Subject: Robot arm for our faucet grinding cells

Hello,

We build cells that grind brass faucets on belts. Today people hold the faucets by hand, in grit and noise. We need a six-axis arm on its own stand, with a gripper for the faucet. We expect to take 400 a year.

The arm must carry 35 kg at the tool flange, gripper included, with 1,831 mm of reach from the base axis to the wrist centre. Our heavier fixtures put 85 N m on the wrist's roll and bend axes and 50 N m on the flange axis. We need 160°/s on the three main axes and 300°/s on the wrist, all wrist axes together. The base must swing 300°, and the flange must make two full turns without unwinding. A faucet should come back to the belt within 0.1 mm.

The arm's foot stands 550 mm above the floor, to suit our belts. It takes four M16 bolts on a 300 mm square, so that arms can be swapped. The stand uses M20 anchors on a 420 mm square and may cover 550 mm square of floor. Arm, stand and gripper together must stay under 450 kg for our hoist. The tool flange is ISO 9409-1-80-6-M8.

The faucet's foot has a 20 mm bore and two opposite notches, 6.1 mm wide and 5.5 mm deep. Grinding twists it with up to 8 N m. It must stay held if the air fails. We supply 6 bar.

Brass dust and splashes get everywhere, so please design for IP54. Only one cable and one air line may run to the arm; our cabinet holds the servo amplifiers. If a wrong program drives a main axis past its end, that must not cost us a gearbox, and we want to be running again cheaply.

We are aiming at a build cost of about €15,000, without the cabinet.

Regards,
Cell engineering

**Design reasoning**

**What the load does to the arm**

1. *Worst case.* The arm is stretched out level. The flange is then 1.846 m from the shoulder axis, so the payload alone gives 35 × 9.81 × 1.846 = 634 N m. With the arm's own weight I estimate 1,580 N m at the shoulder (J2) and 585 N m at the elbow (J3), to be confirmed by weighing.

2. *Links.* The shoulder lies 75 mm out from the base axis. The lower arm is 840 mm long; the forearm is 890 mm with a 215 mm offset, or 916 mm straight. 75 + 840 + 916 = 1,831 mm.

3. *Iron near the base, aluminium from the elbow on.* J2's reducer is rated at 1,600 N m, so about 20 N m is spare with the payload's centre at the flange. One more kilogram at the wrist costs 9.81 × 1.756 = 17 N m. Elbow, forearm, wrist body and hand housing are therefore A356. Turret and lower arm are ductile iron, which is more than twice as stiff for the same outline.

4. *One-sided lower arm.* A fork would hold the elbow from both sides, but needs a second cheek and bearing. Here the elbow brings the load back to the middle plane, 164 mm from the arm's face for the J3 reducer. With the wrist straight, the payload's tilt there is 343 N × 0.164 m = 56 N m, and a bent wrist adds up to 85 N m. The reducer's own bearings are rated for about 2,150 N m.

5. *No balancer.* A spring or gas balancer would relieve J2, but adds pivots and a wearing part in the grit. By estimate the reducer just holds the static load without one, but at full stretch only with the payload's centre near the flange.

**Turning six axes**

6. *Main axes.* J1 to J3 use bought cycloidal reducers that include the joint bearings. J1's is hollow for the cables.

| Axis | Motor, N m | Ratio | Joint rating, N m | Speed | Motor speed, rpm |
|---|---|---|---|---|---|
| J1 | 13 | 144 | 980 | 180°/s | 4,310 |
| J2 | 13 | 155 | 1,600 | 180°/s | 4,650 |
| J3 | 6.4 | 141 | 720 | 200°/s | 4,700 |

These motors may run at 5,000 rpm. J1 and J2 share one type, for cost.

7. *Wrist gears.* The drive must turn a right angle from the forearm to the J5 axis. A strain-wave gear would need a bevel pair as well; a hypoid set turns the corner and reduces 45:1 in one mesh. J4 and J6 use hypoid sets too. They slide, so efficiency decides:
   - J4: 3.18 N m × 81.9 = 260 N m; 85 N m needs 33%.
   - J5: 1.91 × 96.1 = 184 N m; 85 N m needs 46%, or 60% when J6's 50 N m adds 25 N m through its 2:1 bevel gears.
   - J6: 1.27 × 74.5 = 95 N m; 50 N m needs 53%.

   I expect at least 52% from J4's gears. J5 and J6 must be measured.

8. *J5 and J6 motors in the forearm.* Behind the elbow they would balance better, but their shafts would fill the 40 mm way that the cables need. The J5 motor sits in the forearm and the J6 motor behind its nose. J5's tilt also turns J6's gears: with both at 300°/s the J6 motor runs at 3,727 + 1,863 = 5,590 rpm, within its 6,000.

9. *One spur pair, used four times.* A 26:38 pair of module 1 serves all wrist drives. That makes 1,600 pinions and 1,600 wheels a year from one set-up each, which serves the cost aim.

10. *Repeatability.* Shims set every hypoid mesh, the bevel gears are matched for 0.02 mm of backlash, and crossed-roller bearings carry J4 to J6.

**When a program runs past the end**

11. *Crash pins.* A rigid stop would load the reducer without limit. J1 to J3 each have a 26 mm pin of soft S355 that bends at about 26³/6 × 480 MPa = 1.4 kN m. The free lever sets the force:
    - J1: 1.4 kN m / 50 mm = 28 kN; at 168 mm radius, 4.7 kN m.
    - J2: 1.4 / 29 mm = 48 kN; at 146 mm, 7.0 kN m.
    - J3: 1.4 / 46 mm = 30 kN; at 120 mm, 3.7 kN m.

    In torque, the three reducers bear 4.9, 8.0 and 3.9 kN m for a moment. But S355 may reach 630 MPa, and the pins would then give 6.2, 9.3 and 4.8 kN m. Their steel needs an upper strength limit, or the levers must grow. An M12 thread in the pin's end draws it out.

**Cables through turning joints**

12. *One plug.* Six motors need 24 contacts, six brakes 12 and the signals 18: 54 in all. A six-module connector has 56. J2's 18.4 A runs on 40 A contacts.

13. *Twist.* The harness runs through J1 in an acetal-lined tube, outside the lower arm in a hose, and through J4. J4's 200° spreads over 566 mm, or 353° a metre. The wires must lie untied there, so that each twists by itself. J1 also has a slack turn in the base.

**Holding the faucet**

14. *Springs grip, air releases.* The springs pull an expanding collet onto an 8° cone with 550 N. Two pistons at 6 bar push back with (707 + 594) mm² × 0.6 MPa = 780 N.

15. *Tenons take the twist.* At a friction of 0.12 (7°) a smooth collet would hold about 550 N / tan(8° + 7°) × 0.12 × 10 mm = 2.5 N m, not 8. Two tenons enter the faucet's notches. Each takes about 340 N on roughly 10 mm², or 34 MPa on the brass.

**The stand**

16. *Welded, not cast.* Two plates and a 290 mm square column with a 10 mm wall need no pattern. At J2's 4,000 N m peak the column sees about 6 MPa beside its cable window. The seats are faced after welding.

**Making 400 a year**

- Base, turret, lower arm, elbow, forearm and its lid, wrist body, hand housing: sand cast, then machined. Cores give hollow sections, and 400 a year doesn't repay permanent moulds. Draft and 3 mm of stock on machined faces follow.
- Shafts, hubs, flanges, round covers, pins, liner: turned.
- Spur gears, J1 pinion and wheel: hobbed and case-hardened.
- Gear cases, their lids, drive bracket, clamp seats, gripper body: milled.
- Hood, connector box, straps, hose bracket, flat retainers, shims: laser-cut, and bent or rolled where needed.
- Motor cap: spun. Guide tube: sawn. Gaskets: knife-cut. Encoder board: etched and fitted with its parts.
- Pedestal: cut plates and sawn hollow section, welded.
- Bought: motors with brakes and encoders, reducers, hypoid and bevel sets, bearings, seals, connector, collet, air cylinder.

**Assembly and service**

1. Build J1's reducer, turret, base and cable tube on the bench; bolt them to the pedestal.
2. Add the J1 motor, then the lower arm with both reducers, and the J2 motor.
3. Add the elbow, J3 motor, J4 bearing, forearm and J4 drive.
4. Build the wrist on the bench and bolt it to the forearm.
5. Lay the harness, then fit the J5 drive, which would block it.
6. Fit the connector box, covers, hood and gripper.

The forearm lid, elbow hatch, motor cap and hood open the motors and plugs for service. To take out the J6 motor, the wrist must come off too, as the motor's screws lie in the gear room.

**Check against the brief**

- 35 kg at 1,831 mm: with its centre at the flange only 1% inside by estimate, 1,580 of 1,600 N m at J2, so to be confirmed by weighing. Missed when the 35 kg also puts 85 N m on the wrist: its centre then lies 85 / 343 m − 90 mm = 158 mm ahead of the flange, and J2 needs 1,634 N m. Such fixtures must stay short of full stretch until J2 has a larger, dearer reducer; 34 / 17 = 2 kg off the wrist would leave nothing spare for an error in the estimated weight.
- Wrist moments: ratings are 110, 110 and 60 N m; gear efficiency to be tested.
- Speeds: met by ratio and motor speed, 180°/s or more on the main axes, 300°/s together on the wrist. Under full load they are to be tested: lifting at full stretch at 160°/s takes 1,580 N m × 2.8 rad/s = 4.4 kW from J2's 3 kW motor, which it can give only for moments. At full moment and 300°/s, J5 or J6 alone stays within its motor's 600 or 400 W only if its gears reach 74% or 65%. With both fully loaded and turning, one of the two would need 96% or more, so that is missed except for moments. To ask the buyer: does any job need that, or J2's full-stretch lift, for longer? It would take larger motors, and for the wrist a wider, heavier forearm, which J2's larger reducer must then carry too.
- Travel: met at the base, 340°. The flange turns 900°, but the gripper's hose must wrap round the hand; to be tested.
- 0.1 mm: to be tested. The spur flanks stay as hobbed.
- 550 mm height, 300 and 420 mm squares, ISO flange: met. Floor plate: 500 mm, met.
- Mass: 378 kg by estimate as modelled; with the larger J1 and J2 reducers it is still to be shown under 450 kg.
- Faucet held without air: met by the springs; even a smooth collet's 2.5 N m at 10 mm means 250 N lengthwise, and the faucet weighs 6 N. 8 N m: met by the tenons, with 34 MPa on cast brass that yields at about 70 MPa or more; a faucet without notches needs another mandrel.
- IP54: gaskets, grommets and seals are in place; to be tested.
- One cable, one air line: met.
- Overrun: J1 not shown in torque, as 4.7 of 4.9 kN m holds only until the pins' steel is stronger than assumed; whether its pin takes the energy of a full swing, and J3's pin that of the forearm and load, is to be worked out and tested. J2 and J3 missed on paper: even with steel that keeps their own reducers within torque, the 7.0 and 3.7 kN m also tilt J1's bearing, which is rated at 2,450 N m. J2's pin also takes only about 0.2 kJ backward and 0.8 kJ forward, then the lower arm lies on the turret and the pin no longer limits the torque. J1 needs a hollow reducer whose bearing stands the whole crash load, 7.0 kN m and what the force at the shoulder adds; the price will rise, and the larger J1 and J2 reducers with their castings must share the 72 kg left for the hoist. J2's stops must come earlier in its travel, and a thicker pin with a longer lever and well must absorb the full energy of arm, load and motor at no more torque, still to be worked out. J4 to J6 have software limits only.
- €15,000: not costed. Sand castings, the welded stand, shared motors and shared spur gears serve it.

J1's bearing takes 2,450 N m of tilt, so the controller must limit J2's acceleration when a full load is far out.

The model that follows has none of the changes named above yet. They, a new sum of the mass and the buyer's answer must come before its release.

design.py (build123d, millimetres) builds the pieces and their assembly, and ends with product, the parts list, where each made piece names the folder of its shop programs. Its other words: bodies: what moves as one, the first standing still; joins: how the copies of a body hold; joints: a tree, each at 0 in the pose drawn; stops: copies that meet at the end of a range; couples: gears, screws, belts and cables; order: each copy with the way it comes from, and how far; show: about six seconds of the product at work; stands: false if it is held, hung or bolted down; mounted: what a wall, door or bench holds; yearly: how many are made in a year; spec: the ratings, loads, sizes and flows of such a product; drives: what moves each axis; tools: tool points with their payload; harnesses: wires and cables with their ends, holds and runs, cut to length; tolerances: datums, sizes and fits that matter, by piece. Part 1 of 5:

FILE: design.py
"""Six-axis arm for belt grinding, 35 kg payload and 1831 mm reach, on its pedestal and with its faucet gripper."""
import math
from collections import defaultdict, namedtuple
from functools import cache

from build123d import *


# ---------------------------------------------------------------- axes
SHOULDER_X, SHOULDER_Z, ARM_L, ELBOW_OFFSET, FOREARM_L, HAND_L = 75, 425, 840, 215, 890, 90
POSE = {"J1": 25, "J2": -17, "J3": 61, "J4": -52, "J5": 72, "J6": 0}  # 0: lower arm upright, forearm level
TRAVEL = {"J1": (-170, 170), "J2": (-100, 160), "J3": (-180, 75), "J4": (-200, 200), "J5": (-140, 140), "J6": (-450, 450)}

# ---------------------------------------------------------------- shop sizes
STOCK, PLAY, WIDE_PLAY, TIGHT, LEAD = 3, 0.04, 0.1, 0.05, 0.5  # on cast faces; off a pilot, and off a large one; on a pressed shaft; lead-in
PITCH = {3: 0.5, 4: 0.7, 5: 0.8, 6: 1, 8: 1.25, 10: 1.5, 12: 1.75, 16: 2}
CLEAR = {3: 3.4, 4: 4.5, 5: 5.5, 6: 6.6, 8: 9, 10: 11, 12: 13.5, 16: 18}
HEAD = {3: 5.5, 4: 7, 5: 8.5, 6: 10, 8: 13, 10: 16, 12: 18, 16: 24}
HEX_KEY = {3: 2.5, 4: 3, 5: 4, 6: 5, 8: 6, 10: 8, 12: 10, 16: 14}
O_RING_CORD, THIN_CORD, THIN_GROOVE = 2.65, 1.5, 1.2
RAMP, RAMP_ANGLE = 1.2, 30  # lead-in of a bore that an O-ring enters; the ring stands 0.65 over the bore
SHIM_T, GASKET_T, GASKET_SET, FOAM_T, FOAM_SET = 0.5, 1, 0.8, 3, 2  # free and squeezed
NIP = 0.3  # left under a retainer, so that its screws squeeze the bearing ring
EDGE_BREAK = 0.3  # taken off cut edges that a hand meets
DOWEL_ZONE = 0.02  # position of the holes where both dowels of a pair go into round ones
SLOT_RUN, SLOT_PLAY = 1, 0.02  # a dowel's room along its slot, and across it
CENTRE = ((0, 0),)


def polar(r, angle, about=(0, 0)):
    return about[0] + r * math.cos(math.radians(angle)), about[1] + r * math.sin(math.radians(angle))


def circle_of(pcd, count, start=0):
    return [polar(pcd / 2, start + 360 * k / count) for k in range(count)]


def pinned(pcd, start=0):
    """Ten screws and two dowels on one circle; the dowels are not opposite, so the joint fits one way only."""
    spots = circle_of(pcd, 12, start)
    return spots[1:5] + spots[6:], [spots[0], spots[5]]


def corners(w, h, about=(0, 0)):
    return [(about[0] + i * w / 2, about[1] + j * h / 2) for i, j in ((1, 1), (-1, 1), (-1, -1), (1, -1))]


def flipped(spots):
    """The same pattern on the mating face."""
    return [(u, -v) for u, v in spots]


def face(way, x=0, y=0, z=0):
    """A face that looks along way. Its own axes are x y on +z, x z on -y, y z on +x; the opposite faces flip the second."""
    normal = [(1 if way[0] == "+" else -1) * (way[1] == a) for a in "xyz"]
    return Plane((x, y, z), (0, 1, 0) if way[1] == "x" else (1, 0, 0), tuple(normal))


# ---------------------------------------------------------------- pedestal, base and connector box
PEDESTAL_H, FOOT_W, FOOT_T, ANCHOR_PITCH, ANCHOR_D = 550, 500, 20, 420, 22
TOP_L, TOP_W, TOP_T, COLUMN_W, COLUMN_WALL, COLUMN_R = 384, 400, 38, 290, 10, 12
TOP_R = 2  # takes the sharpness off the corners
SKIM = 0.5  # the seats of the robot's feet are faced after welding
COLUMN_H = PEDESTAL_H - FOOT_T - TOP_T + SKIM
WINDOW_W, WINDOW_H, WINDOW_DROP = 144, 200, 126
BASE_W, BASE_T, BASE_TOP, BASE_CEILING, BASE_REAR = 343, 22, 153, 122, -172
BASE_BOLTS, BASE_DOWELS, FORK_HOLES = corners(300, 300), [(153, 126), (153, -126)], corners(134, 322)
BASE_CONE = [(0, 20), (166, 20), (155, 32, 12), (128, 128, 40), (126, BASE_TOP + STOCK), (0, BASE_TOP + STOCK)]
BASE_HOLLOW = [(0, -30), (146, -30), (144, 22), (118, BASE_CEILING - STOCK, 12), (30, BASE_CEILING - STOCK), (30, 180), (0, 180)]
TUNNEL_ROWS = [(BASE_REAR - STOCK, 114, 111, 84), (-110, 122, 113, 91), (-44, 149, 121, 110)]  # x, half widths at foot, shoulder and roof
TUNNEL_ROOF, ROOF_HOLES = 144, [(-142, -36), (-142, 36)]
TUNNEL_WAY = [(-94, 22, 10), (94, 22, 10), (94, 104, 10), (74, 128, 10), (-74, 128, 10), (-94, 104, 10)]
BULKHEAD, BULKHEAD_T = face("-x", -112, 0, 52), 8  # shuts the connector box off from the hollow of the base
BOX_W, BOX_T, BOX_PLATE_T, BOX_REAR = 276, 2, 3, -238
FRAME_X = BASE_REAR - BOX_PLATE_T - FOAM_SET - BOX_T
BOX_PATH = [(FRAME_X - 0.4, 149), (BOX_REAR + 1, 174, 2), (BOX_REAR + 1, 28, 2), (-212, 7, 2), (FRAME_X, 7)]
BOX_FLOOR, BOX_ROOF, BOX_WINDOW = 6, 150, (-125, 125, 18, 138, 4)
EARTH_FACE, BOX_EARTH = face("-x", BASE_REAR, 103, 68), face("+x", BOX_REAR + BOX_T, 104, 48)
STUD_FLANGE_T, RING_LUG_T, LOCK_WASHER_T = 2, 0.8, 0.6
CLINCH_HOLE = 5.4  # for a self-clinching nut M4
BOX_PLATE_SCREWS, BOX_SIDE_SCREWS = corners(206, 60, (0, 68)), [(-192, 55), (-192, 125)]
SOCKET_AT, BATTERY_AT, BOARD_AT, AIR_INLET_AT = (64, 122), (-98, 78), (-36, 74), (-50, 136)
SOCKET_SCREWS, SOCKET_CUT_OUT, BATTERY_SCREWS = corners(130, 32), (112, 35), [(0, 35), (0, -35)]  # the socket is a size 24B bulkhead housing
SOCKET_FLANGE_L, SOCKET_L, SOCKET_W, SOCKET_H, PLUG_HOOD_H, GLAND_L = 140, 120, 43, 28, 56, 28
INSERT_L, INSERT_W, INSERT_DEPTH, MODULE_PITCH, TERMINAL_PITCH = 107, 34, 6, 14.7, 98  # its frame has six modules in a row and an earth terminal at each end
BOARD_W, BOARD_H, BOARD_T, BOARD_LIFT, BOARD_SCREWS = 60, 76, 1.6, 10, corners(50, 66)

# ---------------------------------------------------------------- bought drives
Motor = namedtuple("Motor", "side corner flange stack brake length cap pilot pcd screw shaft reach shoulder key end_screw socket socket_w socket_z socket_out")
BIG_MOTOR = Motor(130, 38, 12, 132, 176, 198, 80, 110, 145, 8, 22, 58, 6, 6, 6, 30, 28, ((-10, 104), (10, 152)), (1, 0, 0))
ELBOW_MOTOR = Motor(100, 26, 10, 130, 172, 208, 76, 80, 115, 6, 19, 45, 4, 6, 6, 14, 24, ((0, 108), (0, 142)), (0, 1, 0))
ROLL_MOTOR = Motor(80, 25, 7, 102, 138, 158, 68, 70, 90, 5, 14, 30, 4, 5, 5, 20, 16, ((-8, 88), (-8, 120)), (-1, 0, 0))
WRIST_MOTOR = Motor(60, 17, 6, 84, 116, 136, 52, 50, 70, 4, 14, 30, 4, 5, 5, 20, 16, ((-8, 72), (-8, 102)), (-1, 0, 0))
HAND_MOTOR = Motor(60, 17, 8, 66, 98, 118, 52, 50, 70, 5, 14, 30, 4, 5, 5, 24, 16, ((-9, 108), (9, 108)), (0, 0, 1))
Reducer = namedtuple("Reducer", "flange pilot carrier length near far case_bolts case_screw carrier_bolts carrier_screw sleeve ratio")
J2_REDUCER = Reducer(238, 202, 180, 104, 42, 62, circle_of(220, 16, 11.25), 10, circle_of(150, 12), 12, 38, 155)
J3_REDUCER = Reducer(190, 160, 140, 74, 22, 36, circle_of(175, 16, 11.25), 8, circle_of(116, 12), 10, 30, 141)
CRANK_WAYS, J1_WAY = circle_of(66, 3, 60), polar(70, 300)  # grease goes through a reducer along its cranks
J1_CASE_D, J1_PILOT_D, J1_CARRIER_D, J1_FOOT_Z, J1_TOP_Z, J1_RATIO = 250, 210, 190, 150, 214, 36.75
J1_CARRIER_BOLTS = circle_of(140, 9)
J1_MOTOR_ANGLE, J1_MOTOR_TURN, J1_MOTOR_Z = 135, 25, 288
J1_CASE_BOLTS = circle_of(230, 16, J1_MOTOR_ANGLE + 11.25)[1:-1]
J1_MODULE, J1_PINION_TEETH, J1_WHEEL_TEETH, J1_WHEEL_Z, J1_WHEEL_SCREWS = 2, 22, 86, 232, circle_of(98, 6)
J1_MOTOR_AT = polar(J1_MODULE * (J1_PINION_TEETH + J1_WHEEL_TEETH) / 2, J1_MOTOR_ANGLE)
J1_GEAR_TOP, J1_GEAR_FLOAT = 255, 0.3  # end room over the upper 6816, so that the case bolts cannot clamp the pair
TUBE_D, TUBE_BORE, TUBE_SEAT_D, TUBE_SCREWS = 60, 52, 66, circle_of(80, 4, 45)

# ---------------------------------------------------------------- turret and hood
TURRET_Z, TURRET_R, TURRET_ROOF, TURRET_SIDE, SHROUD_R = 206, 134, 270, -76, 130
TURRET_FRONT, TURRET_TOP = SHOULDER_X + SHROUD_R, 558
J2_CARRIER_Y, J2_MOTOR_Y = -30, 5
J2_BOLT_SINK = J2_REDUCER.carrier_screw + 1  # the heads lie under the motor
SKIRT = [(212, 10, 122, -52, 52, 30), (245, 16, 160, -68, 82, 40), (285, 22, 190, -74, 102, 38), (322, 26, TURRET_FRONT + 1, -75, 108, 24)]  # z, x0, x1, y0, y1, corner
FRONT_EYE, REAR_EYE, REAR_LUG_FOOT, REAR_LUG_Z = (94, -32), (-186, 26), 217, 304
HOOD_T, HOOD_Y, HOOD_W = 2, 9, 196
HOOD_PATH = [(TURRET_FRONT + 2, 330), (TURRET_FRONT + 2, 612, 132), (-116, 534, 60), (-147, 465)]
HOOD_FRONT_SCREWS, HOOD_TOP_SCREWS, HOOD_SKIRT_Z = [(44, 412), (68, 362)], [(30, -12), (56, -12)], 468

# ---------------------------------------------------------------- stops and hose clamps
STOP_L, STOP_SEAT, DOG_D, BUFFER_D, CRASH_L = 22, 40, 26, 32, 64
J1_STOP_R, J2_STOP_R, J3_STOP_R, J1_LUG_Z, J1_BLOCK_H, J1_PIN_Z = 168, 146, 120, 152, 23, 219
J2_PIN_ANGLE, J2_BOSS_Y, J2_WELL_Y, J2_PIN_Y, J2_BUFFER_Y = 120, -100, -122, -142, -71
J2_PIN, J2_WELL_L, J3_WELL_L, WELL_W, WELL_WALL, WELL_BOSS_L = polar(J2_STOP_R, J2_PIN_ANGLE), 70, 58, 32, 8, 68  # the pins have room to bend in wells in the lower arm
J2_BUFFERS = [polar(J2_STOP_R, a, (SHOULDER_X, SHOULDER_Z)) for a in (-52, 232)]
J3_PIN, J3_BOSS_Y, J3_PIN_Y, J3_BUFFER_Y, J3_BUFFER_ANGLES = (0, ARM_L - J3_STOP_R), -152, -194, -126, (0, 75)
J3_BUFFERS, J3_WEB_R, J3_WEB_Y, J3_WEB_H = [polar(J3_STOP_R, a) for a in J3_BUFFER_ANGLES], 112, -122, 54
HOSE_D, CLAMP_L, CLAMP_W, CLAMP_H, STRAP_T, CLAMP_SCREWS = 24, 58, 26, 30, 1.5, [(-22, 0), (22, 0)]
SEAT_H = CLAMP_H - 6
TURRET_CLAMP = Plane((-85, -48, 322), (*polar(1, 104), 0), (0, 0, 1))
BRACKET_X, BRACKET_Z, BRACKET_T, BRACKET_CLAMP_Y, BRACKET_SCREWS = 34, 240, 8, -190, [(22, -146), (46, -146)]
RIM_PAD = Plane((*polar(TURRET_R + 1, 224), 222), (*polar(1, 314), -0.6), (*polar(1, 224), 0))
PAD_WAY = (*polar(1, 240), 0)
ARM_CLAMPS = [Plane(Plane(at, (*polar(1, 330), 0), PAD_WAY).location * Rot(0, 0, lean)) for at, lean in (((-105, -246, 56), 3), ((-102, -268, 714), -14))]

# ---------------------------------------------------------------- lower arm
ARM_ROWS = [(-112, -28, 28, -150, -96), (-100, -58, 58, -172, -96), (-78, -88, 88, -190, -96), (-42, -113, 110, -206, -96), (0, -127, 118, -220, -96),
            (50, -134, 106, -235, -96), (110, -144, 80, -251, -100), (200, -165, 39, -267, -124), (300, -178, 13, -279, -144), (400, -182, 4, -284, -159),
            (500, -180, 8, -283, -169), (600, -168, 24, -277, -173), (700, -142, 52, -267, -168), (775, -115, 77, -259, -157), (835, -95, 90, -246, -154),
            (880, -80, 80, -230, -154), (908, -57, 57, -214, -154), (926, -24, 24, -196, -154)]  # z, rear, front, outer, inner
ARM_SECTION = [(0, 0.36), (0.26, 0), (0.66, 0), (1, 0.4), (0.985, 0.82), (0.88, 1), (0.12, 1), (0.015, 0.82)]  # shares of width and thickness
ARM_WALL, ARM_CORE_HOLES, CORE_HOLE_D = 7, [(-84, -150, 310), (-78, -174, 560)], 52
CORE_CAP_L, CORE_BOSS_D, CORE_BOSS_L = 8, 66, 12  # a boss inside the slanted wall holds each cap all round and gives it a shoulder
J2_FACE_Y, J3_RIM_Y, J3_CARRIER_Y = J2_CARRIER_Y - J2_REDUCER.far, -150, -128
J3_FACE_Y = J3_CARRIER_Y - J3_REDUCER.far

# ---------------------------------------------------------------- elbow
BARREL_D, COLLAR_D, BARREL_BORE, BARREL_Y, BARREL_END, J3_MOTOR_Y = 184, 192, 152, -98, 76, -94
BARREL_PCD = 172
BARREL_SCREWS, BARREL_DOWELS = circle_of(BARREL_PCD, 12), [polar(BARREL_PCD / 2, a) for a in (75, 285)]
CAP_SCREWS, CAP_T, CAP_H = circle_of(171, 4, 45), 1.5, 56
NECK = [(0, -86), (104, -86, 30), (250, 5, 20), (296, 115, 10), (296, 190), (176, 190), (168, 122, 24), (66, 62), (0, 62)]
NECK_HOLLOW = [(30, -74), (100, -74, 20), (238, 13, 12), (280, 113), (166, 113), (69, 55), (30, 55)]
NECK_W, NECK_WALL = 142, 7
DRUM_REAR, DRUM_NOSE, DRUM_R, DRUM_BORE, DRUM_SCREWS = 160, 303, 113, 178, circle_of(191, 8, 22.5)
HATCH = Plane((177.5, 0, -41.5), (0, 1, 0), (math.sin(math.radians(32)), 0, -math.cos(math.radians(32)))).offset(2)
HATCH_W, HATCH_L, HATCH_T, HATCH_SCREWS = 118, 140, 2, corners(100, 122)
CHIN = Plane((281, 0, 70), (0, 1, 0), (math.cos(math.radians(23)), 0, -math.sin(math.radians(23))))
ELBOW_CLAMP = Plane(CHIN.from_local_coords((-45, 7, 0)), -CHIN.y_dir, CHIN.z_dir)
NAPE = Plane((114, 0, 94), (0, 1, 0), (-0.5, 0, math.cos(math.radians(30))))
CHIN_HOLE, GROMMET_D = (30, -18), 40
J4_BEARING_X, J4_SEAT_X, J4_OUTER_BOLTS, J4_INNER_BOLTS = 232, 254, circle_of(148, 10), circle_of(97, 10)
J4_SLANT, J4_PINION_X, J4_OFFSET, J4_CASE_OUT = 50, 202, 35, 118
J4_CASE = Plane((J4_PINION_X, *polar(J4_CASE_OUT, J4_SLANT - 90, polar(J4_OFFSET, J4_SLANT, (0, ELBOW_OFFSET)))), (-1, 0, 0), (0, *polar(1, J4_SLANT - 90)))
HUB_D, HUB_BORE, HUB_SCREWS, PIPE_D, HUB_PILOT, HUB_PILOT_L = 110, 78, circle_of(126, 8, 22.5), 55, 90, 4
GUIDE_END, GUIDE_WALL, GUIDE_FLANGE_T = 520, 2, 3
GROMMETS = {"Base grommet": (GROMMET_D, 19), "Grommet": (GROMMET_D, 13), "Nape grommet": (GROMMET_D, 10.5), "Hub grommet": (GROMMET_D, 10.5)}  # hole and bundle

# ---------------------------------------------------------------- spur and hypoid stages of J4 to J6
PINION_TEETH, WHEEL_TEETH = 26, 38  # module 1; the pair at the J5 motor is packed with grease, the others run in oil
THINNING = 0.03
SPUR_CENTRES = (PINION_TEETH + WHEEL_TEETH) / 2
CASE_FLOOR, CASE_H, MOTOR_SEAT, CASE_NECK_D, CASE_NECK_L, WHEEL_FOOT, WHEEL_TOP = 3, 31, 41, 34, 36, 4, 23
CASE_MOTOR, CASE_SCREWS = (0, -SPUR_CENTRES), [(-24, 18), (24, 18)]
WHEEL_ROOM, PINION_ROOM = 43, 31
STUB_BEARING_W, END_FLOAT = 8, 0.2  # the case's shoulders lie closer together than the two 6001 do, so no clamping force reaches the balls
# A pinion's head is drawn at its root diameter. Its spiral teeth stand one depth higher and fill the ring's gaps; bores and covers leave room for them
Hypoid = namedtuple("Hypoid", "teeth starts inner outer root depth")
J4_SET, J5_SET, J6_SET, TIP_GAP = Hypoid(56, 1, 116, 160, 22, 4), Hypoid(45, 1, 98, 132, 16.6, 4), Hypoid(51, 2, 62, 87, 11.2, 2.4), 0.2  # J6's pinion goes in over the teeth of J5's ring
JOURNAL_D, NEEDLE_D, NEEDLE_L, THRUST_D, THRUST_T = 20, 30, 20, 35, 10  # NKXR 20 and 81104: rollers take the pinions' thrust, 8 kN at most
NEEDLE_TOP = WHEEL_FOOT - THRUST_T
J4_FOOT, J4_NECK_D, J4_NECK_END, J4_SUNK_Z, J4_SUNK_SCREWS = 20, 40, -47, 20, [(-23, -19), (23, -19)]
QUILL_D, QUILL_END, QUILL_SEAT, QUILL_THRUST, QUILL_Y, EAR_REACH, EAR_ANGLE = 38, -32, -12, -30, -102, 25.5, -60
J5_QUILL, J6_QUILL, QUILL_SCREWS, STEADY_X = (QUILL_Y, 28), (QUILL_Y, -22), circle_of(2 * EAR_REACH, 2, EAR_ANGLE), 816
STEADY_BORE = 31.95  # 32 R7: only its press holds and sizes a drawn cup HK2516 in light metal
QUILLS = flipped([J5_QUILL, J6_QUILL])  # as seen on the wrist's face
QUILL_HEADS, HEAD_RELIEF = [(u + du, v + dv) for u, v in QUILLS for du, dv in QUILL_SCREWS], 2  # the heads rise with the shim that is picked
WRIST_OIL_WAYS, J4_OIL_WAY = [(-68, 39), (-68, -39)], (0, -38)  # the spur rooms share the oil of their hypoid sets
J5_SHAFT, J6_MOTOR_AT = polar(SPUR_CENTRES, 2, J5_QUILL), polar(SPUR_CENTRES, -3, J6_QUILL)
J5_CASE_X, BRIDGE_Y, BRIDGE_SCREWS, BRIDGE_DOWELS = 538, -34, corners(14, 28, (591, 27)), [(579, 27), (604, 27)]
COUPLING_D, COUPLING_L, COUPLING_HUB, COUPLING_Z = 32, 44, 12, -98

# ---------------------------------------------------------------- forearm and wrist
FOREARM_X, NOSE_X, FOREARM_WALL, LID_Y, LID_END = 316, 700, 5, -107, 649
CROWN = 2.2  # draft from the parting line
FOREARM_ROWS = [(324, -72, 62, 61, 22), (368, -127, 62, 61, 22), (600, -127, 62, 61, 22), (656, -127, -4, 61, 22), (684, -132, -9, 65, 8), (NOSE_X + STOCK, -132, -13, 65, 8)]  # x, y0, y1, half height, corner
FOREARM_HOLLOW = [(x, y0, y1, 61 - FOREARM_WALL, 22 - FOREARM_WALL) for x, y0, y1 in ((334, -76, 57), (370, -122, 57), (598, -122, 57), (653, -122, -9), (656, -122, -10))]
FOREARM_PADS, PAD_Z = [(360, 0, 42, 58), (527, -20, 54, 84), (440, -80, 10, 42), (562, -85, 10, 32), (672, -58, 28, 44)], 66  # x, y, length, width
PAD_THREAD, PAD_PILOT, PAD_HOLES = [(358, -18)], [(534, -46)], [(530, 6), (440, -66), (562, -78), (672, -58)]
LID_SCREWS = [(x, z) for x in (378, 470, 628) for z in (-52, 52)]
AIR_OUTLET, SIDE_HOLES = (646, 16, 0), [(330, -52), (666, -92)]
NOSE_PLUG = face("+y", 678, -11, -24)  # fills, vents or drains the spur room, as J4 is turned
OUTER_SCREWS, INNER_SCREWS, WRIST_DOWELS = ([(y, z), (y, -z)] for y, z in ((-123, 58), (-26, 55), (-26, 24)))  # the outer pair goes in from the forearm's side
WRIST_ROWS = [(NOSE_X - STOCK, -133, -13, 65, 8), (722, -132, -18, 65, 8), (756, -129, -42, 58, 18), (790, -127, -58, 55, 22), (824, -124, -61, 60, 22), (856, -119, -61, 70, 20),
              (886, -114, -61, 73, 18)]
DISC_D, DISC_IN, DISC_OUT, DISC_BORE, DISC_SCREWS = 154, -60, -120, 137, circle_of(145.5, 8)
J5_SEAT, J5_TOP, CROSS_SEAT, CROSS_TOP, TRUNNION_TOP, J5_WEB, J6_WEB = 67, 80, 53, 77, 73.5, 86, 91  # out along J5 from the wrist's centre
J5_OUTER_BOLTS, (J5_INNER_BOLTS, J5_DOWELS), CROSS_SCREWS = circle_of(124, 12, 15), pinned(77), circle_of(55, 6, 15)
HAND_D, HAND_REAR, HAND_FRONT, J6_BEARING_X, TRUNNION_D, RETAINER_SCREWS = 116, -54, 66, 48, 99.4, circle_of(108, 8, 22.5)
BEVEL_MODULE, BEVEL_PINION_TEETH, BEVEL_WHEEL_TEETH, BEVEL_FACE, BEVEL_THINNING = 2.5, 18, 36, 16, 0.01
FLANGE_D, FLANGE_RECESS, FLANGE_BOLTS, FLANGE_DOWEL = 100, 50, circle_of(80, 6, 30), [(40, 0)]  # ISO 9409-1-80-6-M8
SPINDLE_BORE, SPINDLE_NOSE, (SPINDLE_SCREWS, SPINDLE_DOWELS) = 46, 80, pinned(62, 15)

# ---------------------------------------------------------------- gripper
ADAPTER_T, BLOCK_W, BLOCK_END, HORN_W, BLOCK_SCREWS = 15, 66, 92, 40, corners(28, 53)
BLOCK_DOWELS = [(24, 0), (-24, 8)]
MANDREL_ANGLE, CYLINDER_L, SHOULDER_L, CYLINDER_SCREWS = 32, 40, 88, corners(29, 29)
FAUCET_BORE, CONE_D, CONE_L, CONE_ANGLE, COLLET_LIFT, STROKE = 20, 17.5, 16, 8, 3, 2.5  # a stroke either way takes the collet from 19.4 to 20.7
COLLET_L, LIP_T, LIP_BORE, LIP_FLOAT, LIP_WASHER_T = 20, 2, 9.4, 0.4, 1.6
TENON_W, TENON_H = 6, 5
HORN = Plane((158, 22, 0), (0, 0, 1), (*polar(1, MANDREL_ANGLE), 0))


# ================================================================ sketches and features
def bends_of(points, closed=False):
    """For each corner (u, v, radius): where its arc starts, its centre, where it ends, and the angle turned to the left."""
    out, spots = [], [Vector(p[0], p[1]) for p in points]
    for k, p in enumerate(points):
        if len(p) < 3 or not closed and k in (0, len(points) - 1):
            out.append((spots[k], None, spots[k], 0))
            continue
        a, b = (spots[k] - spots[k - 1]).normalized(), (spots[(k + 1) % len(spots)] - spots[k]).normalized()
        turn = math.atan2(a.cross(b).Z, a.dot(b))
        back = p[2] * math.tan(abs(turn) / 2)
        out.append((spots[k] - a * back, spots[k] - a * back + Vector(-a.Y, a.X) * math.copysign(p[2], turn), spots[k] + b * back, turn))
    return out


def filled(edges):
    area = Face(Wire(edges))
    return Sketch([area if area.normal_at().Z > 0 else -area])


def outline(points):
    """A sketch through corners (u, v), rounded where they are (u, v, radius)."""
    stops, edges = bends_of(points, closed=True), []
    for k, (start, centre, end, angle) in enumerate(stops):
        if angle:
            edges.append(Edge.make_three_point_arc(start, centre + (start + end - centre * 2).normalized() * points[k][2], end))
        edges.append(Edge.make_line(end, stops[(k + 1) % len(stops)][0]))
    return filled(edges)


def blended(points):
    """A section for flowing lofts: its corners (u, v, radius) are parabolic blends."""
    stops = bends_of(points, closed=True)
    return filled([edge for p, (start, _, end, _), after in zip(points, stops, stops[1:] + stops[:1]) for edge in (Edge.make_bezier(start, p[:2], end), Edge.make_line(end, after[0]))])


def panel(u0, u1, v0, v1, r=0):
    return outline([(u, v, r) if r else (u, v) for u, v in ((u0, v0), (u1, v0), (u1, v1), (u0, v1))])


def oblong(length, width, r):
    return panel(-length / 2, length / 2, -width / 2, width / 2, r)


def discs(d, spots=CENTRE):
    with BuildSketch() as sketch:
        with Locations(*spots):
            Circle(d / 2)
    return sketch.sketch


def slot(length, width):
    with BuildSketch() as sketch:
        SlotOverall(length, width)
    return sketch.sketch


def bow(r, width, start, end):
    """A round-ended band along an arc, between two angles."""
    with BuildSketch() as sketch:
        SlotArc(Edge.make_circle(r, start_angle=start, end_angle=end), width)
    return sketch.sketch


def lozenge(r, ear, reach):
    """A flange of radius r with two ears, their middles at reach to either side."""
    slope = math.asin((r - ear) / reach)
    long, wide = r / math.sin(slope), r / math.cos(slope)
    return outline([(long, 0, ear), (0, wide, r), (-long, 0, ear), (0, -wide, r)])


def beside(path, t, side):
    """The left (1) or right (-1) face of a sheet whose middle runs through corners (u, v, inside radius)."""
    ways = [(Vector(*b[:2]) - Vector(*a[:2])).normalized() for a, b in zip(path, path[1:])]
    out = []
    for p, a, b in zip(path, [ways[0], *ways], [*ways, ways[-1]]):
        q = Vector(*p[:2]) + Vector(-a.Y - b.Y, a.X + b.X) * (side * t / 2 / (1 + a.dot(b)))
        out.append((q.X, q.Y, p[2] + t * (a.cross(b).Z * side < 0)) if len(p) > 2 else (q.X, q.Y))
    return out


def strip(path, t):
    return outline(beside(path, t, -1) + beside(path, t, 1)[::-1])


def prism(plane, sketch, amount, mode=Mode.ADD, taper=0):
    return extrude(plane * sketch, amount, dir=plane.z_dir, taper=taper, mode=mode)


def spun(plane, points, mode=Mode.ADD):
    """Revolves corners (radius, height) about the plane's normal."""
    return revolve(plane * (Plane.XZ * outline(points)), Axis(plane.origin, plane.z_dir), mode=mode)


Cut = namedtuple("Cut", "kind name face spots d depth shape over pitch", defaults=(None, 0, 0))


def faced(name, on, shape, over=STOCK + 1):
    """Takes the stock off a face, within a diameter or a sketch."""
    return Cut("face", name, on, CENTRE, 0, 0, discs(shape) if isinstance(shape, (int, float)) else shape, over)


def pocket(name, on, shape, depth, over=0):
    return Cut("pocket", name, on, CENTRE, 0, depth, shape, over)


def recess(name, on, d, depth, spots=CENTRE, over=0):
    return Cut("recess", name, on, spots, d, depth, None, over)


def seat(name, on, d, depth, spots=CENTRE):
    """An H7 bore with its lead-in."""
    return Cut("seat", name, on, spots, d, depth)


def ring_seat(name, on, d, depth):
    """An H7 bore with the long lead-in for an O-ring."""
    return Cut("ring seat", name, on, CENTRE, d, depth)


def ring_groove(name, on, d, spots=CENTRE):
    """For a thin O-ring of this inside diameter, squeezed by a fifth."""
    return recess(name + " O-ring", on, d + 4, THIN_GROOVE, spots)


def sealed_seat(name, on, d, depth, spots=CENTRE):
    return [ring_groove(name, on, d, spots), seat(name, on.offset(-THIN_GROOVE), d, depth - THIN_GROOVE, spots)]


def spigot(name, on, d, depth, clear):
    """Leaves a round pilot with its lead-in standing, and clears out to a diameter."""
    return Cut("spigot", name, on, CENTRE, d, depth, None, clear)


def drilled(name, on, d, depth, spots=CENTRE):
    return Cut("drill", name, on, spots, d, depth)


def reamed(name, on, d, depth, spots=CENTRE):
    return Cut("ream", name, on, spots, d, depth)


def dowel_slot(name, on, d, depth, at, toward=(0, 0)):
    """Holds a dowel sideways only. It points at the other dowel or at the pilot, so their distance may scatter."""
    middle = on.from_local_coords(at)
    return Cut("slot", name, Plane(middle, on.from_local_coords(toward) - middle, on.z_dir), CENTRE, d, depth, slot(d + SLOT_RUN, d + SLOT_PLAY))


def tapped(name, on, d, depth, spots=CENTRE, pitch=0):
    return Cut("tap", name, on, spots, d, depth, None, 0, pitch or PITCH[d])


def sunk(name, on, screw, depth, through, spots):
    return [drilled(name, on, CLEAR[screw], through, spots), recess(name + ", counterbores", on, HEAD[screw] + 1, depth, spots)]


def countersunk(name, on, screw, through, spots):
    return [drilled(name, on, CLEAR[screw], through, spots), Cut("sink", name, on, spots, 2.25 * screw, 1.125 * screw)]


def zero_mark(on):
    """One of two dots that stand in line when their axis is at zero."""
    return drilled("zero mark", on, 3, 2)


def pilot_hole(cut):
    """The diameter and full depth of the drill that makes or starts a hole."""
    if cut.kind == "tap":
        return round(cut.d - cut.pitch + 0.001, 1), cut.depth + 3 * cut.pitch
    return (cut.d - 0.2, cut.depth + 2) if cut.kind == "ream" else (cut.d, cut.depth)


def cutter(cut):
    r, low = cut.d / 2, -cut.depth
    with BuildPart() as tool:
        if cut.shape:
            prism(Plane.XY.offset(low), cut.shape, cut.depth + cut.over)
        elif cut.kind == "recess":
            spun(Plane.XY, [(0, cut.over), (r, cut.over), (r, low), (0, low)])
        elif cut.kind == "sink":
            spun(Plane.XY, [(0, 0), (r, 0), (0, low)])
        elif cut.kind in ("seat", "lead"):
            spun(Plane.XY, [(0, 0), (r + LEAD, 0), (r, -LEAD), (r, low), (0, low)])
        elif cut.kind in ("ring seat", "ramp"):
            spun(Plane.XY, [(0, 0), (r + RAMP, 0), (r, -RAMP / math.tan(math.radians(RAMP_ANGLE))), (r, low), (0, low)])
        elif cut.kind == "spigot":
            spun(Plane.XY, [(r - LEAD, 0), (cut.over / 2, 0), (cut.over / 2, low), (r, low), (r, -LEAD)])
        else:
            d, deep = pilot_hole(cut)
            step = [] if cut.kind == "drill" else [(r, low), (d / 2, low)]
            spun(Plane.XY, [(0, 0), (r, 0), *step, (d / 2, -deep), (0, -deep - d / 2 * math.tan(math.radians(20)))])
    return tool.part


def machine(cuts):
    add([cut.face * Pos(*spot) * tool for cut, tool in zip(cuts, map(cutter, cuts)) for spot in cut.spots], mode=Mode.SUBTRACT)


Round = namedtuple("Round", "start outside inside lead grooves", defaults=((), LEAD, ()))  # steps: (diameter, up to z), and a cone's half angle; grooves: (floor diameter, z0, z1)


def half_section(shape):
    """Corners (radius, z) of a turned piece, up the outside and down the bore, with its square edges broken."""
    def stairs(steps):
        lows = [shape.start, *(s[1] for s in steps)]
        return list(dict.fromkeys((d / 2 - (z - low) * math.tan(math.radians(sum(cone))), z) for (d, top, *cone), low in zip(steps, lows) for z in (low, top)))

    points = [Vector(p) for p in stairs(shape.outside) + stairs(shape.inside or [(0, shape.outside[-1][1])])[::-1]]
    out = []
    for before, p, after in zip(points[-1:] + points, points, points[1:] + points[:1]):
        a, b = p - before, after - p
        if shape.lead and p.X and a.normalized().cross(b.normalized()).Z > 0.999 and min(a.length, b.length) > shape.lead + 0.45:
            out += [p - a.normalized() * shape.lead, p + b.normalized() * shape.lead]
        else:
            out.append(p)
    return [(p.X, p.Y) for p in out]


def turn(shape, mode=Mode.ADD):
    spun(Plane.XY, half_section(shape), mode)
    for d, z0, z1 in shape.grooves:
        spun(Plane.XY, [(d / 2, z0), (d / 2 + 4, z0), (d / 2 + 4, z1), (d / 2, z1)], Mode.SUBTRACT)


def turned(shape):
    with BuildPart() as part:
        turn(shape)
    return part.part


def flank(module, teeth, backlash):
    """An involute flank of 20 degrees as (radius, degrees from the middle of its tooth), from root to tip."""
    pitch, alpha = module * teeth / 2, math.radians(20)
    base, root, tip = pitch * math.cos(alpha), pitch - 1.25 * module, pitch + module

    def angle(r):
        a = math.acos(min(base / r, 1))
        return math.degrees((math.pi * module / 2 - backlash) / 2 / pitch + math.tan(alpha) - alpha - math.tan(a) + a)

    low = max(base, root + 0.3 * module)
    return [(root, angle(low) + math.degrees(0.22 * module / root)), *((r, angle(r)) for r in (low, (low + tip) / 2, tip))]


def gear_outline(module, teeth):
    side, step = flank(module, teeth, THINNING * module), 360 / teeth
    edges = []
    for k in range(teeth):
        rising, falling = ([polar(r, k * step + s * a) for r, a in side] for s in (-1, 1))
        edges += [Edge.make_line(*rising[:2]), Edge.make_three_point_arc(*rising[1:]), Edge.make_line(rising[-1], falling[-1]),
                  Edge.make_three_point_arc(*falling[:0:-1]), Edge.make_line(falling[1], falling[0]), Edge.make_line(falling[0], polar(side[0][0], (k + 1) * step - side[0][1]))]
    return filled(edges)


def cut_teeth(module, teeth, z0, z1):
    gaps = Face(Wire.make_circle(module * (teeth + 4) / 2), gear_outline(module, teeth).wires())
    prism(Plane.XY.offset(z0), gaps, z1 - z0, Mode.SUBTRACT)


def keyway(motor):
    """Width of the DIN 6885 keyway in a hub on this motor's shaft, and its depth from the axis."""
    return motor.key, motor.shaft / 2 + motor.key / 2 - 0.2


def cut_keyway(width, to, z0, z1):
    prism(Plane.XY.offset(z0), panel(0, to, -width / 2, width / 2), z1 - z0, Mode.SUBTRACT)


def motor_screws(motor, about=(0, 0), turned=0):
    return [polar(motor.pcd / 2, 45 + turned + 90 * k, about) for k in range(4)]


def plug_hole(name, on, depth, spots=CENTRE):
    return tapped(name, on, 10, depth, spots, pitch=1)


# ================================================================ pedestal
DRAINS = [drilled("drains", face("+z", z=FOOT_T), 6, FOOT_T, corners(200, 200))]  # inside the column; the plate is screwed down by them to be milled


def make_pedestal_foot():
    with BuildPart() as part:
        with BuildSketch():
            RectangleRounded(FOOT_W, FOOT_W, 10)
            with GridLocations(ANCHOR_PITCH, ANCHOR_PITCH, 2, 2):
                Circle(ANCHOR_D / 2, mode=Mode.SUBTRACT)
        extrude(amount=FOOT_T)
        machine(DRAINS)
    return part.part


COLUMN_CUTS = [pocket("cable window", face("-y", 0, -COLUMN_W / 2, COLUMN_H - WINDOW_DROP), panel(-WINDOW_W / 2, WINDOW_W / 2, -WINDOW_H, 0, 10.5), COLUMN_WALL + 1)]


def make_pedestal_column():
    with BuildPart() as part:
        with BuildSketch():
            RectangleRounded(COLUMN_W, COLUMN_W, COLUMN_R)
            RectangleRounded(COLUMN_W - 2 * COLUMN_WALL, COLUMN_W - 2 * COLUMN_WALL, COLUMN_R - COLUMN_WALL, mode=Mode.SUBTRACT)
        extrude(amount=COLUMN_H)
        machine(COLUMN_CUTS)
    return part.part


FEET_SEATS, VENTS = face("+z", z=TOP_T - SKIM), [drilled("vents", face("+z", z=TOP_T), 6, TOP_T, corners(100, 100))]
TOP_CUTS = [*(pocket("foot seat", FEET_SEATS, Pos(*at) * panel(-50, 50, -50, 50, 10.5), 0, SKIM) for at in corners(320, 320)),
            tapped("robot bolts", FEET_SEATS, 16, 26, BASE_BOLTS), reamed("robot dowels", FEET_SEATS, 10, 16, BASE_DOWELS)]


def pedestal_top_blank():
    with BuildPart() as part:
        with BuildSketch():
            RectangleRounded(TOP_L, TOP_W, TOP_R)
        extrude(amount=TOP_T)
    return part.part


def make_pedestal_top():
    with BuildPart() as part:
        add(pedestal_top_blank())
        machine(VENTS + TOP_CUTS)
    return part.part


# ================================================================ base and connector box
@cache
def base_outside():
    with BuildPart() as part:
        prism(Plane.XY.offset(-STOCK), panel(-BASE_W / 2, BASE_W / 2, -BASE_W / 2, BASE_W / 2, 20), BASE_T + STOCK + 2, taper=2)
        prism(face("-y", y=BASE_W / 2 - 2), outline([(-118, 20), (118, 20), (102, 31), (-102, 31)]), BASE_W - 4)  # ledges for the fork brackets
        spun(Plane.XY, BASE_CONE)
        loft([face("+x", x) * blended([(-foot, 10, 1), (foot, 10, 1), (side, 112, 24), (roof, TUNNEL_ROOF, 14), (-roof, TUNNEL_ROOF, 14), (-side, 112, 24)]) for x, foot, side, roof in TUNNEL_ROWS])
        prism(Plane.XY.offset(112), outline([(96, -70), (176, -38, 10), (192, 0, 20), (176, 38, 10), (96, 70)]), J1_LUG_Z - 112)
        with BuildPart() as block:  # J1's stop
            prism(Plane.XY.offset(J1_LUG_Z), panel(132, 188, -15, 15, 8), J1_BLOCK_H, taper=2)
            fillet(block.faces().sort_by(Axis.Z)[-1].edges(), 6)
        relief = outline([(-122, -STOCK - 1), (122, -STOCK - 1), (108, 9), (-108, 9)])
        prism(face("-y", y=200), relief, 400, Mode.SUBTRACT)
        prism(face("+x", -200), relief, 400, Mode.SUBTRACT)
    return part.part


@cache
def base_room():
    with BuildPart() as part:
        spun(Plane.XY, BASE_HOLLOW)
        prism(face("-x", BULKHEAD.origin.X + BULKHEAD_T), panel(-110, 110, -130, -9), 60, Mode.SUBTRACT)
        prism(face("+x", BASE_REAR - 30), outline(TUNNEL_WAY), BULKHEAD.origin.X - STOCK - BASE_REAR + 30)
        prism(BULKHEAD.offset(-BULKHEAD_T), discs(GROMMET_D - 2 * STOCK), BULKHEAD_T + STOCK)
    return part.part


J1_OUTLET = Plane((*polar(125, 300), 137), (*polar(1, 30), 0), (*polar(1, 300), 0))  # grease goes in above the reducer and comes out here, below it
BASE_CUTS = [
    faced("feet", face("-z"), discs(84, corners(290, 290))),
    recess("tube flange face", face("-z", z=BASE_CEILING), 96, 0, over=STOCK + 1),
    recess("carrier bolt faces", face("-z", z=BASE_CEILING), 22, 0, J1_CARRIER_BOLTS, STOCK + 1),
    Cut("ramp", "tube bore", face("-z", z=BASE_CEILING), CENTRE, TUBE_SEAT_D, 8),
    tapped("tube screws", face("-z", z=BASE_CEILING), 5, 12, TUBE_SCREWS),
    faced("top", face("+z", z=BASE_TOP), 256),
    seat("carrier pilot", face("+z", z=BASE_TOP), J1_CARRIER_D, BASE_TOP - J1_FOOT_Z),
    ring_groove("carrier", face("+z", z=J1_FOOT_Z), 80),
    seat("tube bore", face("+z", z=J1_FOOT_Z - THIN_GROOVE), TUBE_SEAT_D, 28),
    drilled("carrier bolts", face("+z", z=J1_FOOT_Z), CLEAR[12], 29, J1_CARRIER_BOLTS),
    ring_groove("grease way", face("+z", z=J1_FOOT_Z), 8, [J1_WAY]),
    drilled("grease way", face("+z", z=J1_FOOT_Z), 8, 17, [J1_WAY]),
    recess("grease outlet face", J1_OUTLET, 16, 0, over=5),
    plug_hole("grease outlet", J1_OUTLET, 10),
    drilled("outlet way", J1_OUTLET, 6, 55),
    reamed("foot dowels", face("-z"), 10, BASE_T + STOCK, BASE_DOWELS),
    recess("foot bolt faces", face("+z", z=BASE_T), 32, 0, BASE_BOLTS, STOCK),
    drilled("foot bolts", face("-z"), CLEAR[16], BASE_T + STOCK, BASE_BOLTS),
    drilled("fork bracket holes", face("-z", z=9), 8.5, 23, FORK_HOLES),
    faced("box face", face("-x", BASE_REAR), panel(-118, 118, -148, -6)),
    recess("grommet face", BULKHEAD, GROMMET_D + 8, 0, over=STOCK + 1),
    recess("grommet hole", BULKHEAD, GROMMET_D, BULKHEAD_T + 1),
    tapped("earth screw", EARTH_FACE, 5, 11),
    tapped("box screws", face("-x", BASE_REAR), 6, 12, flipped(BOX_PLATE_SCREWS))]
BASE_HOLES = [tapped("fork bracket threads", face("+z", z=31), 10, 13, FORK_HOLES), tapped("roof threads", face("+z", z=TUNNEL_ROOF), 5, 7, ROOF_HOLES), zero_mark(face("-y", 0, -127, BASE_TOP - 5))]


def make_base():
    with BuildPart() as part:
        add(base_outside())
        add(base_room(), mode=Mode.SUBTRACT)
        machine(BASE_CUTS + BASE_HOLES)
    return part.part


PLATE_X, PLATE_Y = BASE_REAR - BOX_PLATE_T / 2, (BOX_W + BOX_PLATE_T) / 2 + BOX_T
BOX_PLATE_PATH = [(-202, -PLATE_Y), (PLATE_X, -PLATE_Y, 3), (PLATE_X, PLATE_Y, 3), (-202, PLATE_Y)]
BOX_PLATE_CUTS = [drilled("right screws", face("-y", y=-PLATE_Y - BOX_PLATE_T / 2), CLEAR[5], 4, BOX_SIDE_SCREWS),
                  drilled("left screws", face("+y", y=PLATE_Y + BOX_PLATE_T / 2), CLEAR[5], 4, flipped(BOX_SIDE_SCREWS))]


def make_box_plate():
    with BuildPart() as part:
        prism(Plane.XY.offset(BOX_FLOOR), strip(BOX_PLATE_PATH, BOX_PLATE_T), BOX_ROOF - BOX_FLOOR)
        prism(face("+x", BASE_REAR - 5), outline(TUNNEL_WAY) + discs(CLEAR[6], BOX_PLATE_SCREWS), 10, Mode.SUBTRACT)
        prism(EARTH_FACE, discs(CLEAR[5]), BOX_PLATE_T, Mode.SUBTRACT)
        machine(BOX_PLATE_CUTS)
    return part.part


BOX_SHELL_CUTS = [drilled("socket nuts", face("-x", BOX_REAR, *SOCKET_AT), CLINCH_HOLE, 3, SOCKET_SCREWS), drilled("battery case screws", face("-x", BOX_REAR, *BATTERY_AT), CLEAR[4], 3, BATTERY_SCREWS),
                  drilled("standoffs", face("-x", BOX_REAR, *BOARD_AT), 4.2, 3, BOARD_SCREWS)]


def make_box_shell():
    with BuildPart() as part:
        prism(face("-y", y=BOX_W / 2), strip(BOX_PATH, BOX_T), BOX_W)
        with BuildSketch(face("+x", BOX_REAR - 1)):
            with Locations(SOCKET_AT):
                RectangleRounded(*SOCKET_CUT_OUT, 2)
            with Locations(BATTERY_AT):
                RectangleRounded(57, 57, 8)
            with Locations(AIR_INLET_AT):
                Circle(6.25)
        extrude(amount=BOX_T + 2, mode=Mode.SUBTRACT)
        machine(BOX_SHELL_CUTS)
    return part.part


def make_box_side():
    with BuildPart() as part:
        prism(Plane.XY, outline(beside(BOX_PATH, BOX_T, -1)) - discs(CLEAR[5], BOX_SIDE_SCREWS), BOX_T)
    return part.part


def make_box_frame():
    with BuildPart() as part:
        prism(Plane.XY, panel(-BOX_W / 2 - 1, BOX_W / 2 + 1, BOX_FLOOR, BOX_ROOF) - panel(*BOX_WINDOW), BOX_T)
    return part.part


def make_box_gasket():
    with BuildPart() as part:
        prism(Plane.XY, panel(2 - BOX_W / 2, BOX_W / 2 - 2, BOX_FLOOR, BOX_ROOF) - panel(*BOX_WINDOW), FOAM_T)
    return part.part


def make_encoder_board():
    with BuildPart() as part:
        with BuildSketch():
            Rectangle(BOARD_W, BOARD_H)
            with Locations(*BOARD_SCREWS):
                Circle(1.6, mode=Mode.SUBTRACT)
        extrude(amount=BOARD_T)
    return part.part


# ================================================================ J1 and turret
TUBE_TOP = TURRET_ROOF + 2

CABLE_TUBE = Round(BASE_CEILING - 6, [(92, BASE_CEILING), (TUBE_SEAT_D - PLAY, 148), (TUBE_D, TUBE_TOP)], [(TUBE_BORE, TUBE_TOP)], 1, [(62, 132, 135.4)])
CABLE_TUBE_CUTS = [drilled("screws", face("-z", z=BASE_CEILING - 6), CLEAR[5], 7, TUBE_SCREWS)]


def make_cable_tube():
    with BuildPart() as part:
        turn(CABLE_TUBE)
        machine(CABLE_TUBE_CUTS)
    return part.part


TUBE_LINER = Round(CABLE_TUBE.start - 2, [(TUBE_BORE + 2 * TIGHT, TUBE_TOP), (TUBE_D - 2, TUBE_TOP + 4)], [(TUBE_BORE - 6, TUBE_TOP + 4)], 1)  # keeps the harness off the steel


def make_tube_liner():
    with BuildPart() as part:
        turn(TUBE_LINER)
    return part.part


J1_WEB_T = 6.5
J1_WHEEL = Round(0, [(J1_MODULE * (J1_WHEEL_TEETH + 2), 12)], [(86, J1_WEB_T), (112, 12)])
J1_WHEEL_CUTS = [drilled("screws", face("+z", z=J1_WEB_T), CLEAR[5], J1_WEB_T + 0.5, J1_WHEEL_SCREWS)]


def make_j1_wheel():
    with BuildPart() as part:
        turn(J1_WHEEL)
        machine(J1_WHEEL_CUTS)
        cut_teeth(J1_MODULE, J1_WHEEL_TEETH, 0, J1_WHEEL.outside[0][1])
    return part.part


J1_PINION = Round(-59, [(J1_MODULE * (J1_PINION_TEETH + 2), -42), (36, -BIG_MOTOR.shoulder)], [(BIG_MOTOR.shaft, -BIG_MOTOR.shoulder)])


def make_j1_pinion():
    with BuildPart() as part:
        turn(J1_PINION)
        cut_teeth(J1_MODULE, J1_PINION_TEETH, J1_PINION.start, J1_PINION.outside[0][1])
        cut_keyway(*keyway(BIG_MOTOR), J1_PINION.start, 0)
    return part.part


J1_WASHER_T, END_WASHER_T = 3, 2


def make_j1_end_washer():
    with BuildPart() as part:
        prism(Plane.XY, discs(32) - discs(CLEAR[6]), J1_WASHER_T)
    return part.part


@cache
def turret_outside():
    shoulder = face("-y", SHOULDER_X, 0, SHOULDER_Z)
    with BuildPart() as part:
        spun(Plane.XY, [(0, TURRET_Z - STOCK), (TURRET_R - 2, TURRET_Z - STOCK), (TURRET_R, 254, 6), (121, 258, 3), (119, TURRET_ROOF, 5), (0, TURRET_ROOF)])
        loft([Plane.XY.offset(z) * panel(*row) for z, *row in SKIRT])
        prism(Plane.XY.offset(TURRET_Z + 3), Pos(*J1_MOTOR_AT) * Rot(0, 0, J1_MOTOR_TURN) * panel(-66.5, 66.5, -66.5, 66.5, 14), J1_MOTOR_Z + STOCK - TURRET_Z - 3)
        prism(face("-y", y=J2_MOTOR_Y + STOCK), discs(200, [(SHOULDER_X, SHOULDER_Z)]) + outline([(34, 262), (150, 262), (190, 320), (190, 425), (34, 425)]), 44)
        with BuildPart() as shroud:
            spun(shoulder, [(0, -4), (SHROUD_R - 1, -4, 14), (SHROUD_R, -TURRET_SIDE, 3), (0, -TURRET_SIDE)])
            prism(face("-y", y=10), outline([(-70, 280), (30, 280), (30, 500), (18, 570), (-70, 570)]), 100, Mode.SUBTRACT)
        with BuildPart() as cheek:
            prism(Plane.XY.offset(SKIRT[-1][0]), panel(*SKIRT[-1][1:]), 130)
            prism(face("+x", 150), outline([(-90, 300), (120, 300), (106, 324), (56, 430, 10), (-90, 430)]), 70, Mode.INTERSECT)
        prism(Plane.XY.offset(520), panel(20, 112, -50, 2, 10), TURRET_TOP + STOCK - 520, taper=2)
        loft([Plane.XY.offset(z) * outline([(x, 48 - draft, 14), (x, -2, 14), (-172, draft - 34, 14), (-100, draft - 44), (-100, 70 - draft)])
              for z, x, draft in ((REAR_LUG_FOOT, -194, 0), (272, -204, 1), (REAR_LUG_Z + 2, -202, 3))], ruled=True)
        prism(Plane.XY.offset(REAR_LUG_FOOT), outline([(-186, -16), (-174, -42, 10), (-108, -54), (-108, -16)]), 28)  # ledge under the lug bolt
        prism(face("+y", y=J2_BUFFER_Y - STOCK), discs(46, flipped(J2_BUFFERS[1:])), STOP_SEAT + 8)
        prism(Plane.XY.offset(246), panel(68, 104, -106, -70, 4), 30, taper=2)
        for x in (16, 32, 48):
            prism(Plane.XY.offset(250), panel(x - 4, x + 4, -122, -96, 3), 24, taper=2)
        loft([Plane.XY.offset(250) * outline([(-120, -22, 12), (-90, -96, 20), (40, -112, 20), (40, -42, 6), (-46, -42, 20), (-80, -12, 10)]),
              Plane.XY.offset(TURRET_CLAMP.origin.Z + STOCK) * outline([(-109, -22, 8), (-92, -81, 8), (36, -75, 8), (36, -44, 6), (-60, -44, 14), (-78, -14, 8)])])  # gusset
        prism(Plane.XY.offset(BRACKET_Z - STOCK), panel(BRACKET_X - 24, BRACKET_X + 24, -158, -100, 8), 22, taper=2)
        prism(RIM_PAD.offset(-8), discs(28), 8)
    return part.part


@cache
def turret_room():
    with BuildPart() as part:
        spun(Plane.XY, [(0, 180), (102, 180), (102, 212), (93, 212), (92, 247, 2), (47, 247), (47, 252), (34, 252), (33, 295), (0, 295)])
        spun(face("-y", SHOULDER_X, 0, SHOULDER_Z), [(0, -30), (18, -30), (18, 36), (104, 36), (105, 59), (121.5, 59), (122.5, 130), (0, 130)])
        loft([Plane.XY.offset(z) * panel(38, x1, 10, y1, 24) for z, x1, y1 in ((274, 168, 82), (320, 190, 96))], ruled=True)
        prism(Plane.XY.offset(320), panel(38, 190, 10, 140, 24), 120)
        prism(face("-y", y=20), panel(94, 144, 277, 299, 10), 52)  # cores out the foot of the shoulder
        prism(Plane.XY.offset(266), outline([(-168, -14, 8), (-160, -24, 8), (-124, -28, 8), (-112, -6, 10), (-110, 10, 8), (-144, 50, 8), (-168, 46, 8)]), 60)  # lightens the rear lug
        prism(Plane.XY.offset(218), discs(56, [J1_MOTOR_AT]), 100)
        prism(Plane.XY.offset(260), discs(100, [J1_MOTOR_AT]), 60)
    return part.part


J2_CARRIER_FACE, J2_MOTOR_FACE = face("-y", SHOULDER_X, J2_CARRIER_Y, SHOULDER_Z), face("+y", SHOULDER_X, J2_MOTOR_Y, SHOULDER_Z)
J1_MOTOR_FACE = Plane((*J1_MOTOR_AT, J1_MOTOR_Z), (*polar(1, J1_MOTOR_TURN), 0), (0, 0, 1))
J1_PLUG_FACE, J2_OUTLET, J2_OUTLET_Z = face("+y", 8, TURRET_R - 6, 238), (94, -9), 453  # J2's grease comes through from the lower arm
LUG_BOLT, J1_PIN_FACE = face("-y", -152, -32, 256), face("-z", -J1_STOP_R, 0, J1_PIN_Z)
TURRET_CUTS = [
    faced("reducer face", face("-z", z=TURRET_Z), 270),
    ring_seat("case pilot", face("-z", z=TURRET_Z), J1_PILOT_D, 9),
    seat("centre gear bearing", face("-z", z=J1_GEAR_TOP - 8), 100, 8 + J1_GEAR_FLOAT),
    seat("tube seal", face("-z", z=J1_GEAR_TOP + J1_GEAR_FLOAT), 75, 9 - J1_GEAR_FLOAT),
    recess("inner ring relief", face("-z", z=J1_GEAR_TOP + J1_GEAR_FLOAT), 92, 0.5),
    tapped("case bolts", face("-z", z=TURRET_Z), 10, 18, flipped(J1_CASE_BOLTS)),
    recess("crash pin face", J1_PIN_FACE, DOG_D + 8, 0, over=STOCK),
    seat("crash pin", J1_PIN_FACE, DOG_D, STOP_SEAT),
    pocket("hose bracket face", face("-z", z=BRACKET_Z), panel(BRACKET_X - 36, BRACKET_X + 36, 135, 172, 9), 0, STOCK + 1),
    tapped("hose bracket screws", face("-z", z=BRACKET_Z), 6, 11, flipped(BRACKET_SCREWS)),
    pocket("J1 motor face", J1_MOTOR_FACE, panel(-67, 67, -67, 67, 12), 0, 40),
    *sealed_seat("J1 motor pilot", J1_MOTOR_FACE, BIG_MOTOR.pilot, 7),
    tapped("J1 motor screws", J1_MOTOR_FACE, 8, 16, motor_screws(BIG_MOTOR)),
    faced("clamp pad", TURRET_CLAMP, panel(-36, 36, -18, 18, 10.5)),
    tapped("clamp screws", TURRET_CLAMP, 6, 12, CLAMP_SCREWS),
    recess("rear eye face", face("+z", *REAR_EYE, REAR_LUG_Z), 28, 0, over=STOCK),
    tapped("rear eye", face("+z", *REAR_EYE, REAR_LUG_Z), 10, 20),
    faced("top pad", face("+z", z=TURRET_TOP), panel(16, 116, -54, 6)),
    tapped("front eye", face("+z", *FRONT_EYE, TURRET_TOP), 10, 20),
    tapped("hood top screws", face("+z", z=TURRET_TOP), 6, 11, HOOD_TOP_SCREWS),
    recess("carrier face", J2_CARRIER_FACE.offset(3), 206, 0, over=STOCK + 1),
    seat("carrier pilot", J2_CARRIER_FACE.offset(3), J2_REDUCER.carrier, 3),
    ring_groove("carrier", J2_CARRIER_FACE, 80),
    seat("input seal", J2_CARRIER_FACE.offset(-THIN_GROOVE), 55, 8),
    recess("input way", J2_CARRIER_FACE.offset(-THIN_GROOVE - 8), 44, 31),
    recess("crash pin way", face("-y", y=J2_PIN_Y + CRASH_L + 3), 40, 0, [polar(J2_STOP_R, 220, (SHOULDER_X, SHOULDER_Z))], 22),
    recess("buffer faces", face("-y", y=J2_BUFFER_Y), BUFFER_D + 2, 0, J2_BUFFERS, 30),
    seat("buffer pins", face("-y", y=J2_BUFFER_Y), DOG_D, STOP_SEAT, J2_BUFFERS),
    drilled("J2 grease way", face("-y", J2_OUTLET[0], J2_CARRIER_Y, J2_OUTLET_Z), 8, 21),
    plug_hole("J2 grease outlet", face("+z", *J2_OUTLET, TURRET_TOP), 10),
    drilled("J2 outlet way", face("+z", *J2_OUTLET, TURRET_TOP), 9, TURRET_TOP - J2_OUTLET_Z),
    recess("lug bolt face", LUG_BOLT, 16, 0, over=6),
    recess("J2 motor face", J2_MOTOR_FACE, 184, 0, over=2 * STOCK),
    seat("J2 motor pilot", J2_MOTOR_FACE, BIG_MOTOR.pilot, 7),
    *sunk("carrier bolts", J2_MOTOR_FACE, J2_REDUCER.carrier_screw, J2_BOLT_SINK, 36, J2_REDUCER.carrier_bolts),
    tapped("J2 motor screws", J2_MOTOR_FACE, 8, 16, motor_screws(BIG_MOTOR)),
    recess("J1 grease inlet face", J1_PLUG_FACE, 16, 0, over=7),
    plug_hole("J1 grease inlet", J1_PLUG_FACE, 10),
    drilled("J1 grease way", J1_PLUG_FACE, 6, 44),
    tapped("hood front screws", face("+x", TURRET_FRONT + 1), 6, 18, HOOD_FRONT_SCREWS)]
TURRET_HOLES = [tapped("tie mount screw", RIM_PAD, 5, 9), tapped("lug bolt", LUG_BOLT, 8, 18), zero_mark(face("-y", 0, 1.5 - TURRET_R, 212)),
                zero_mark(face("+x", TURRET_FRONT + 0.5, TURRET_SIDE + 8, SHOULDER_Z))]
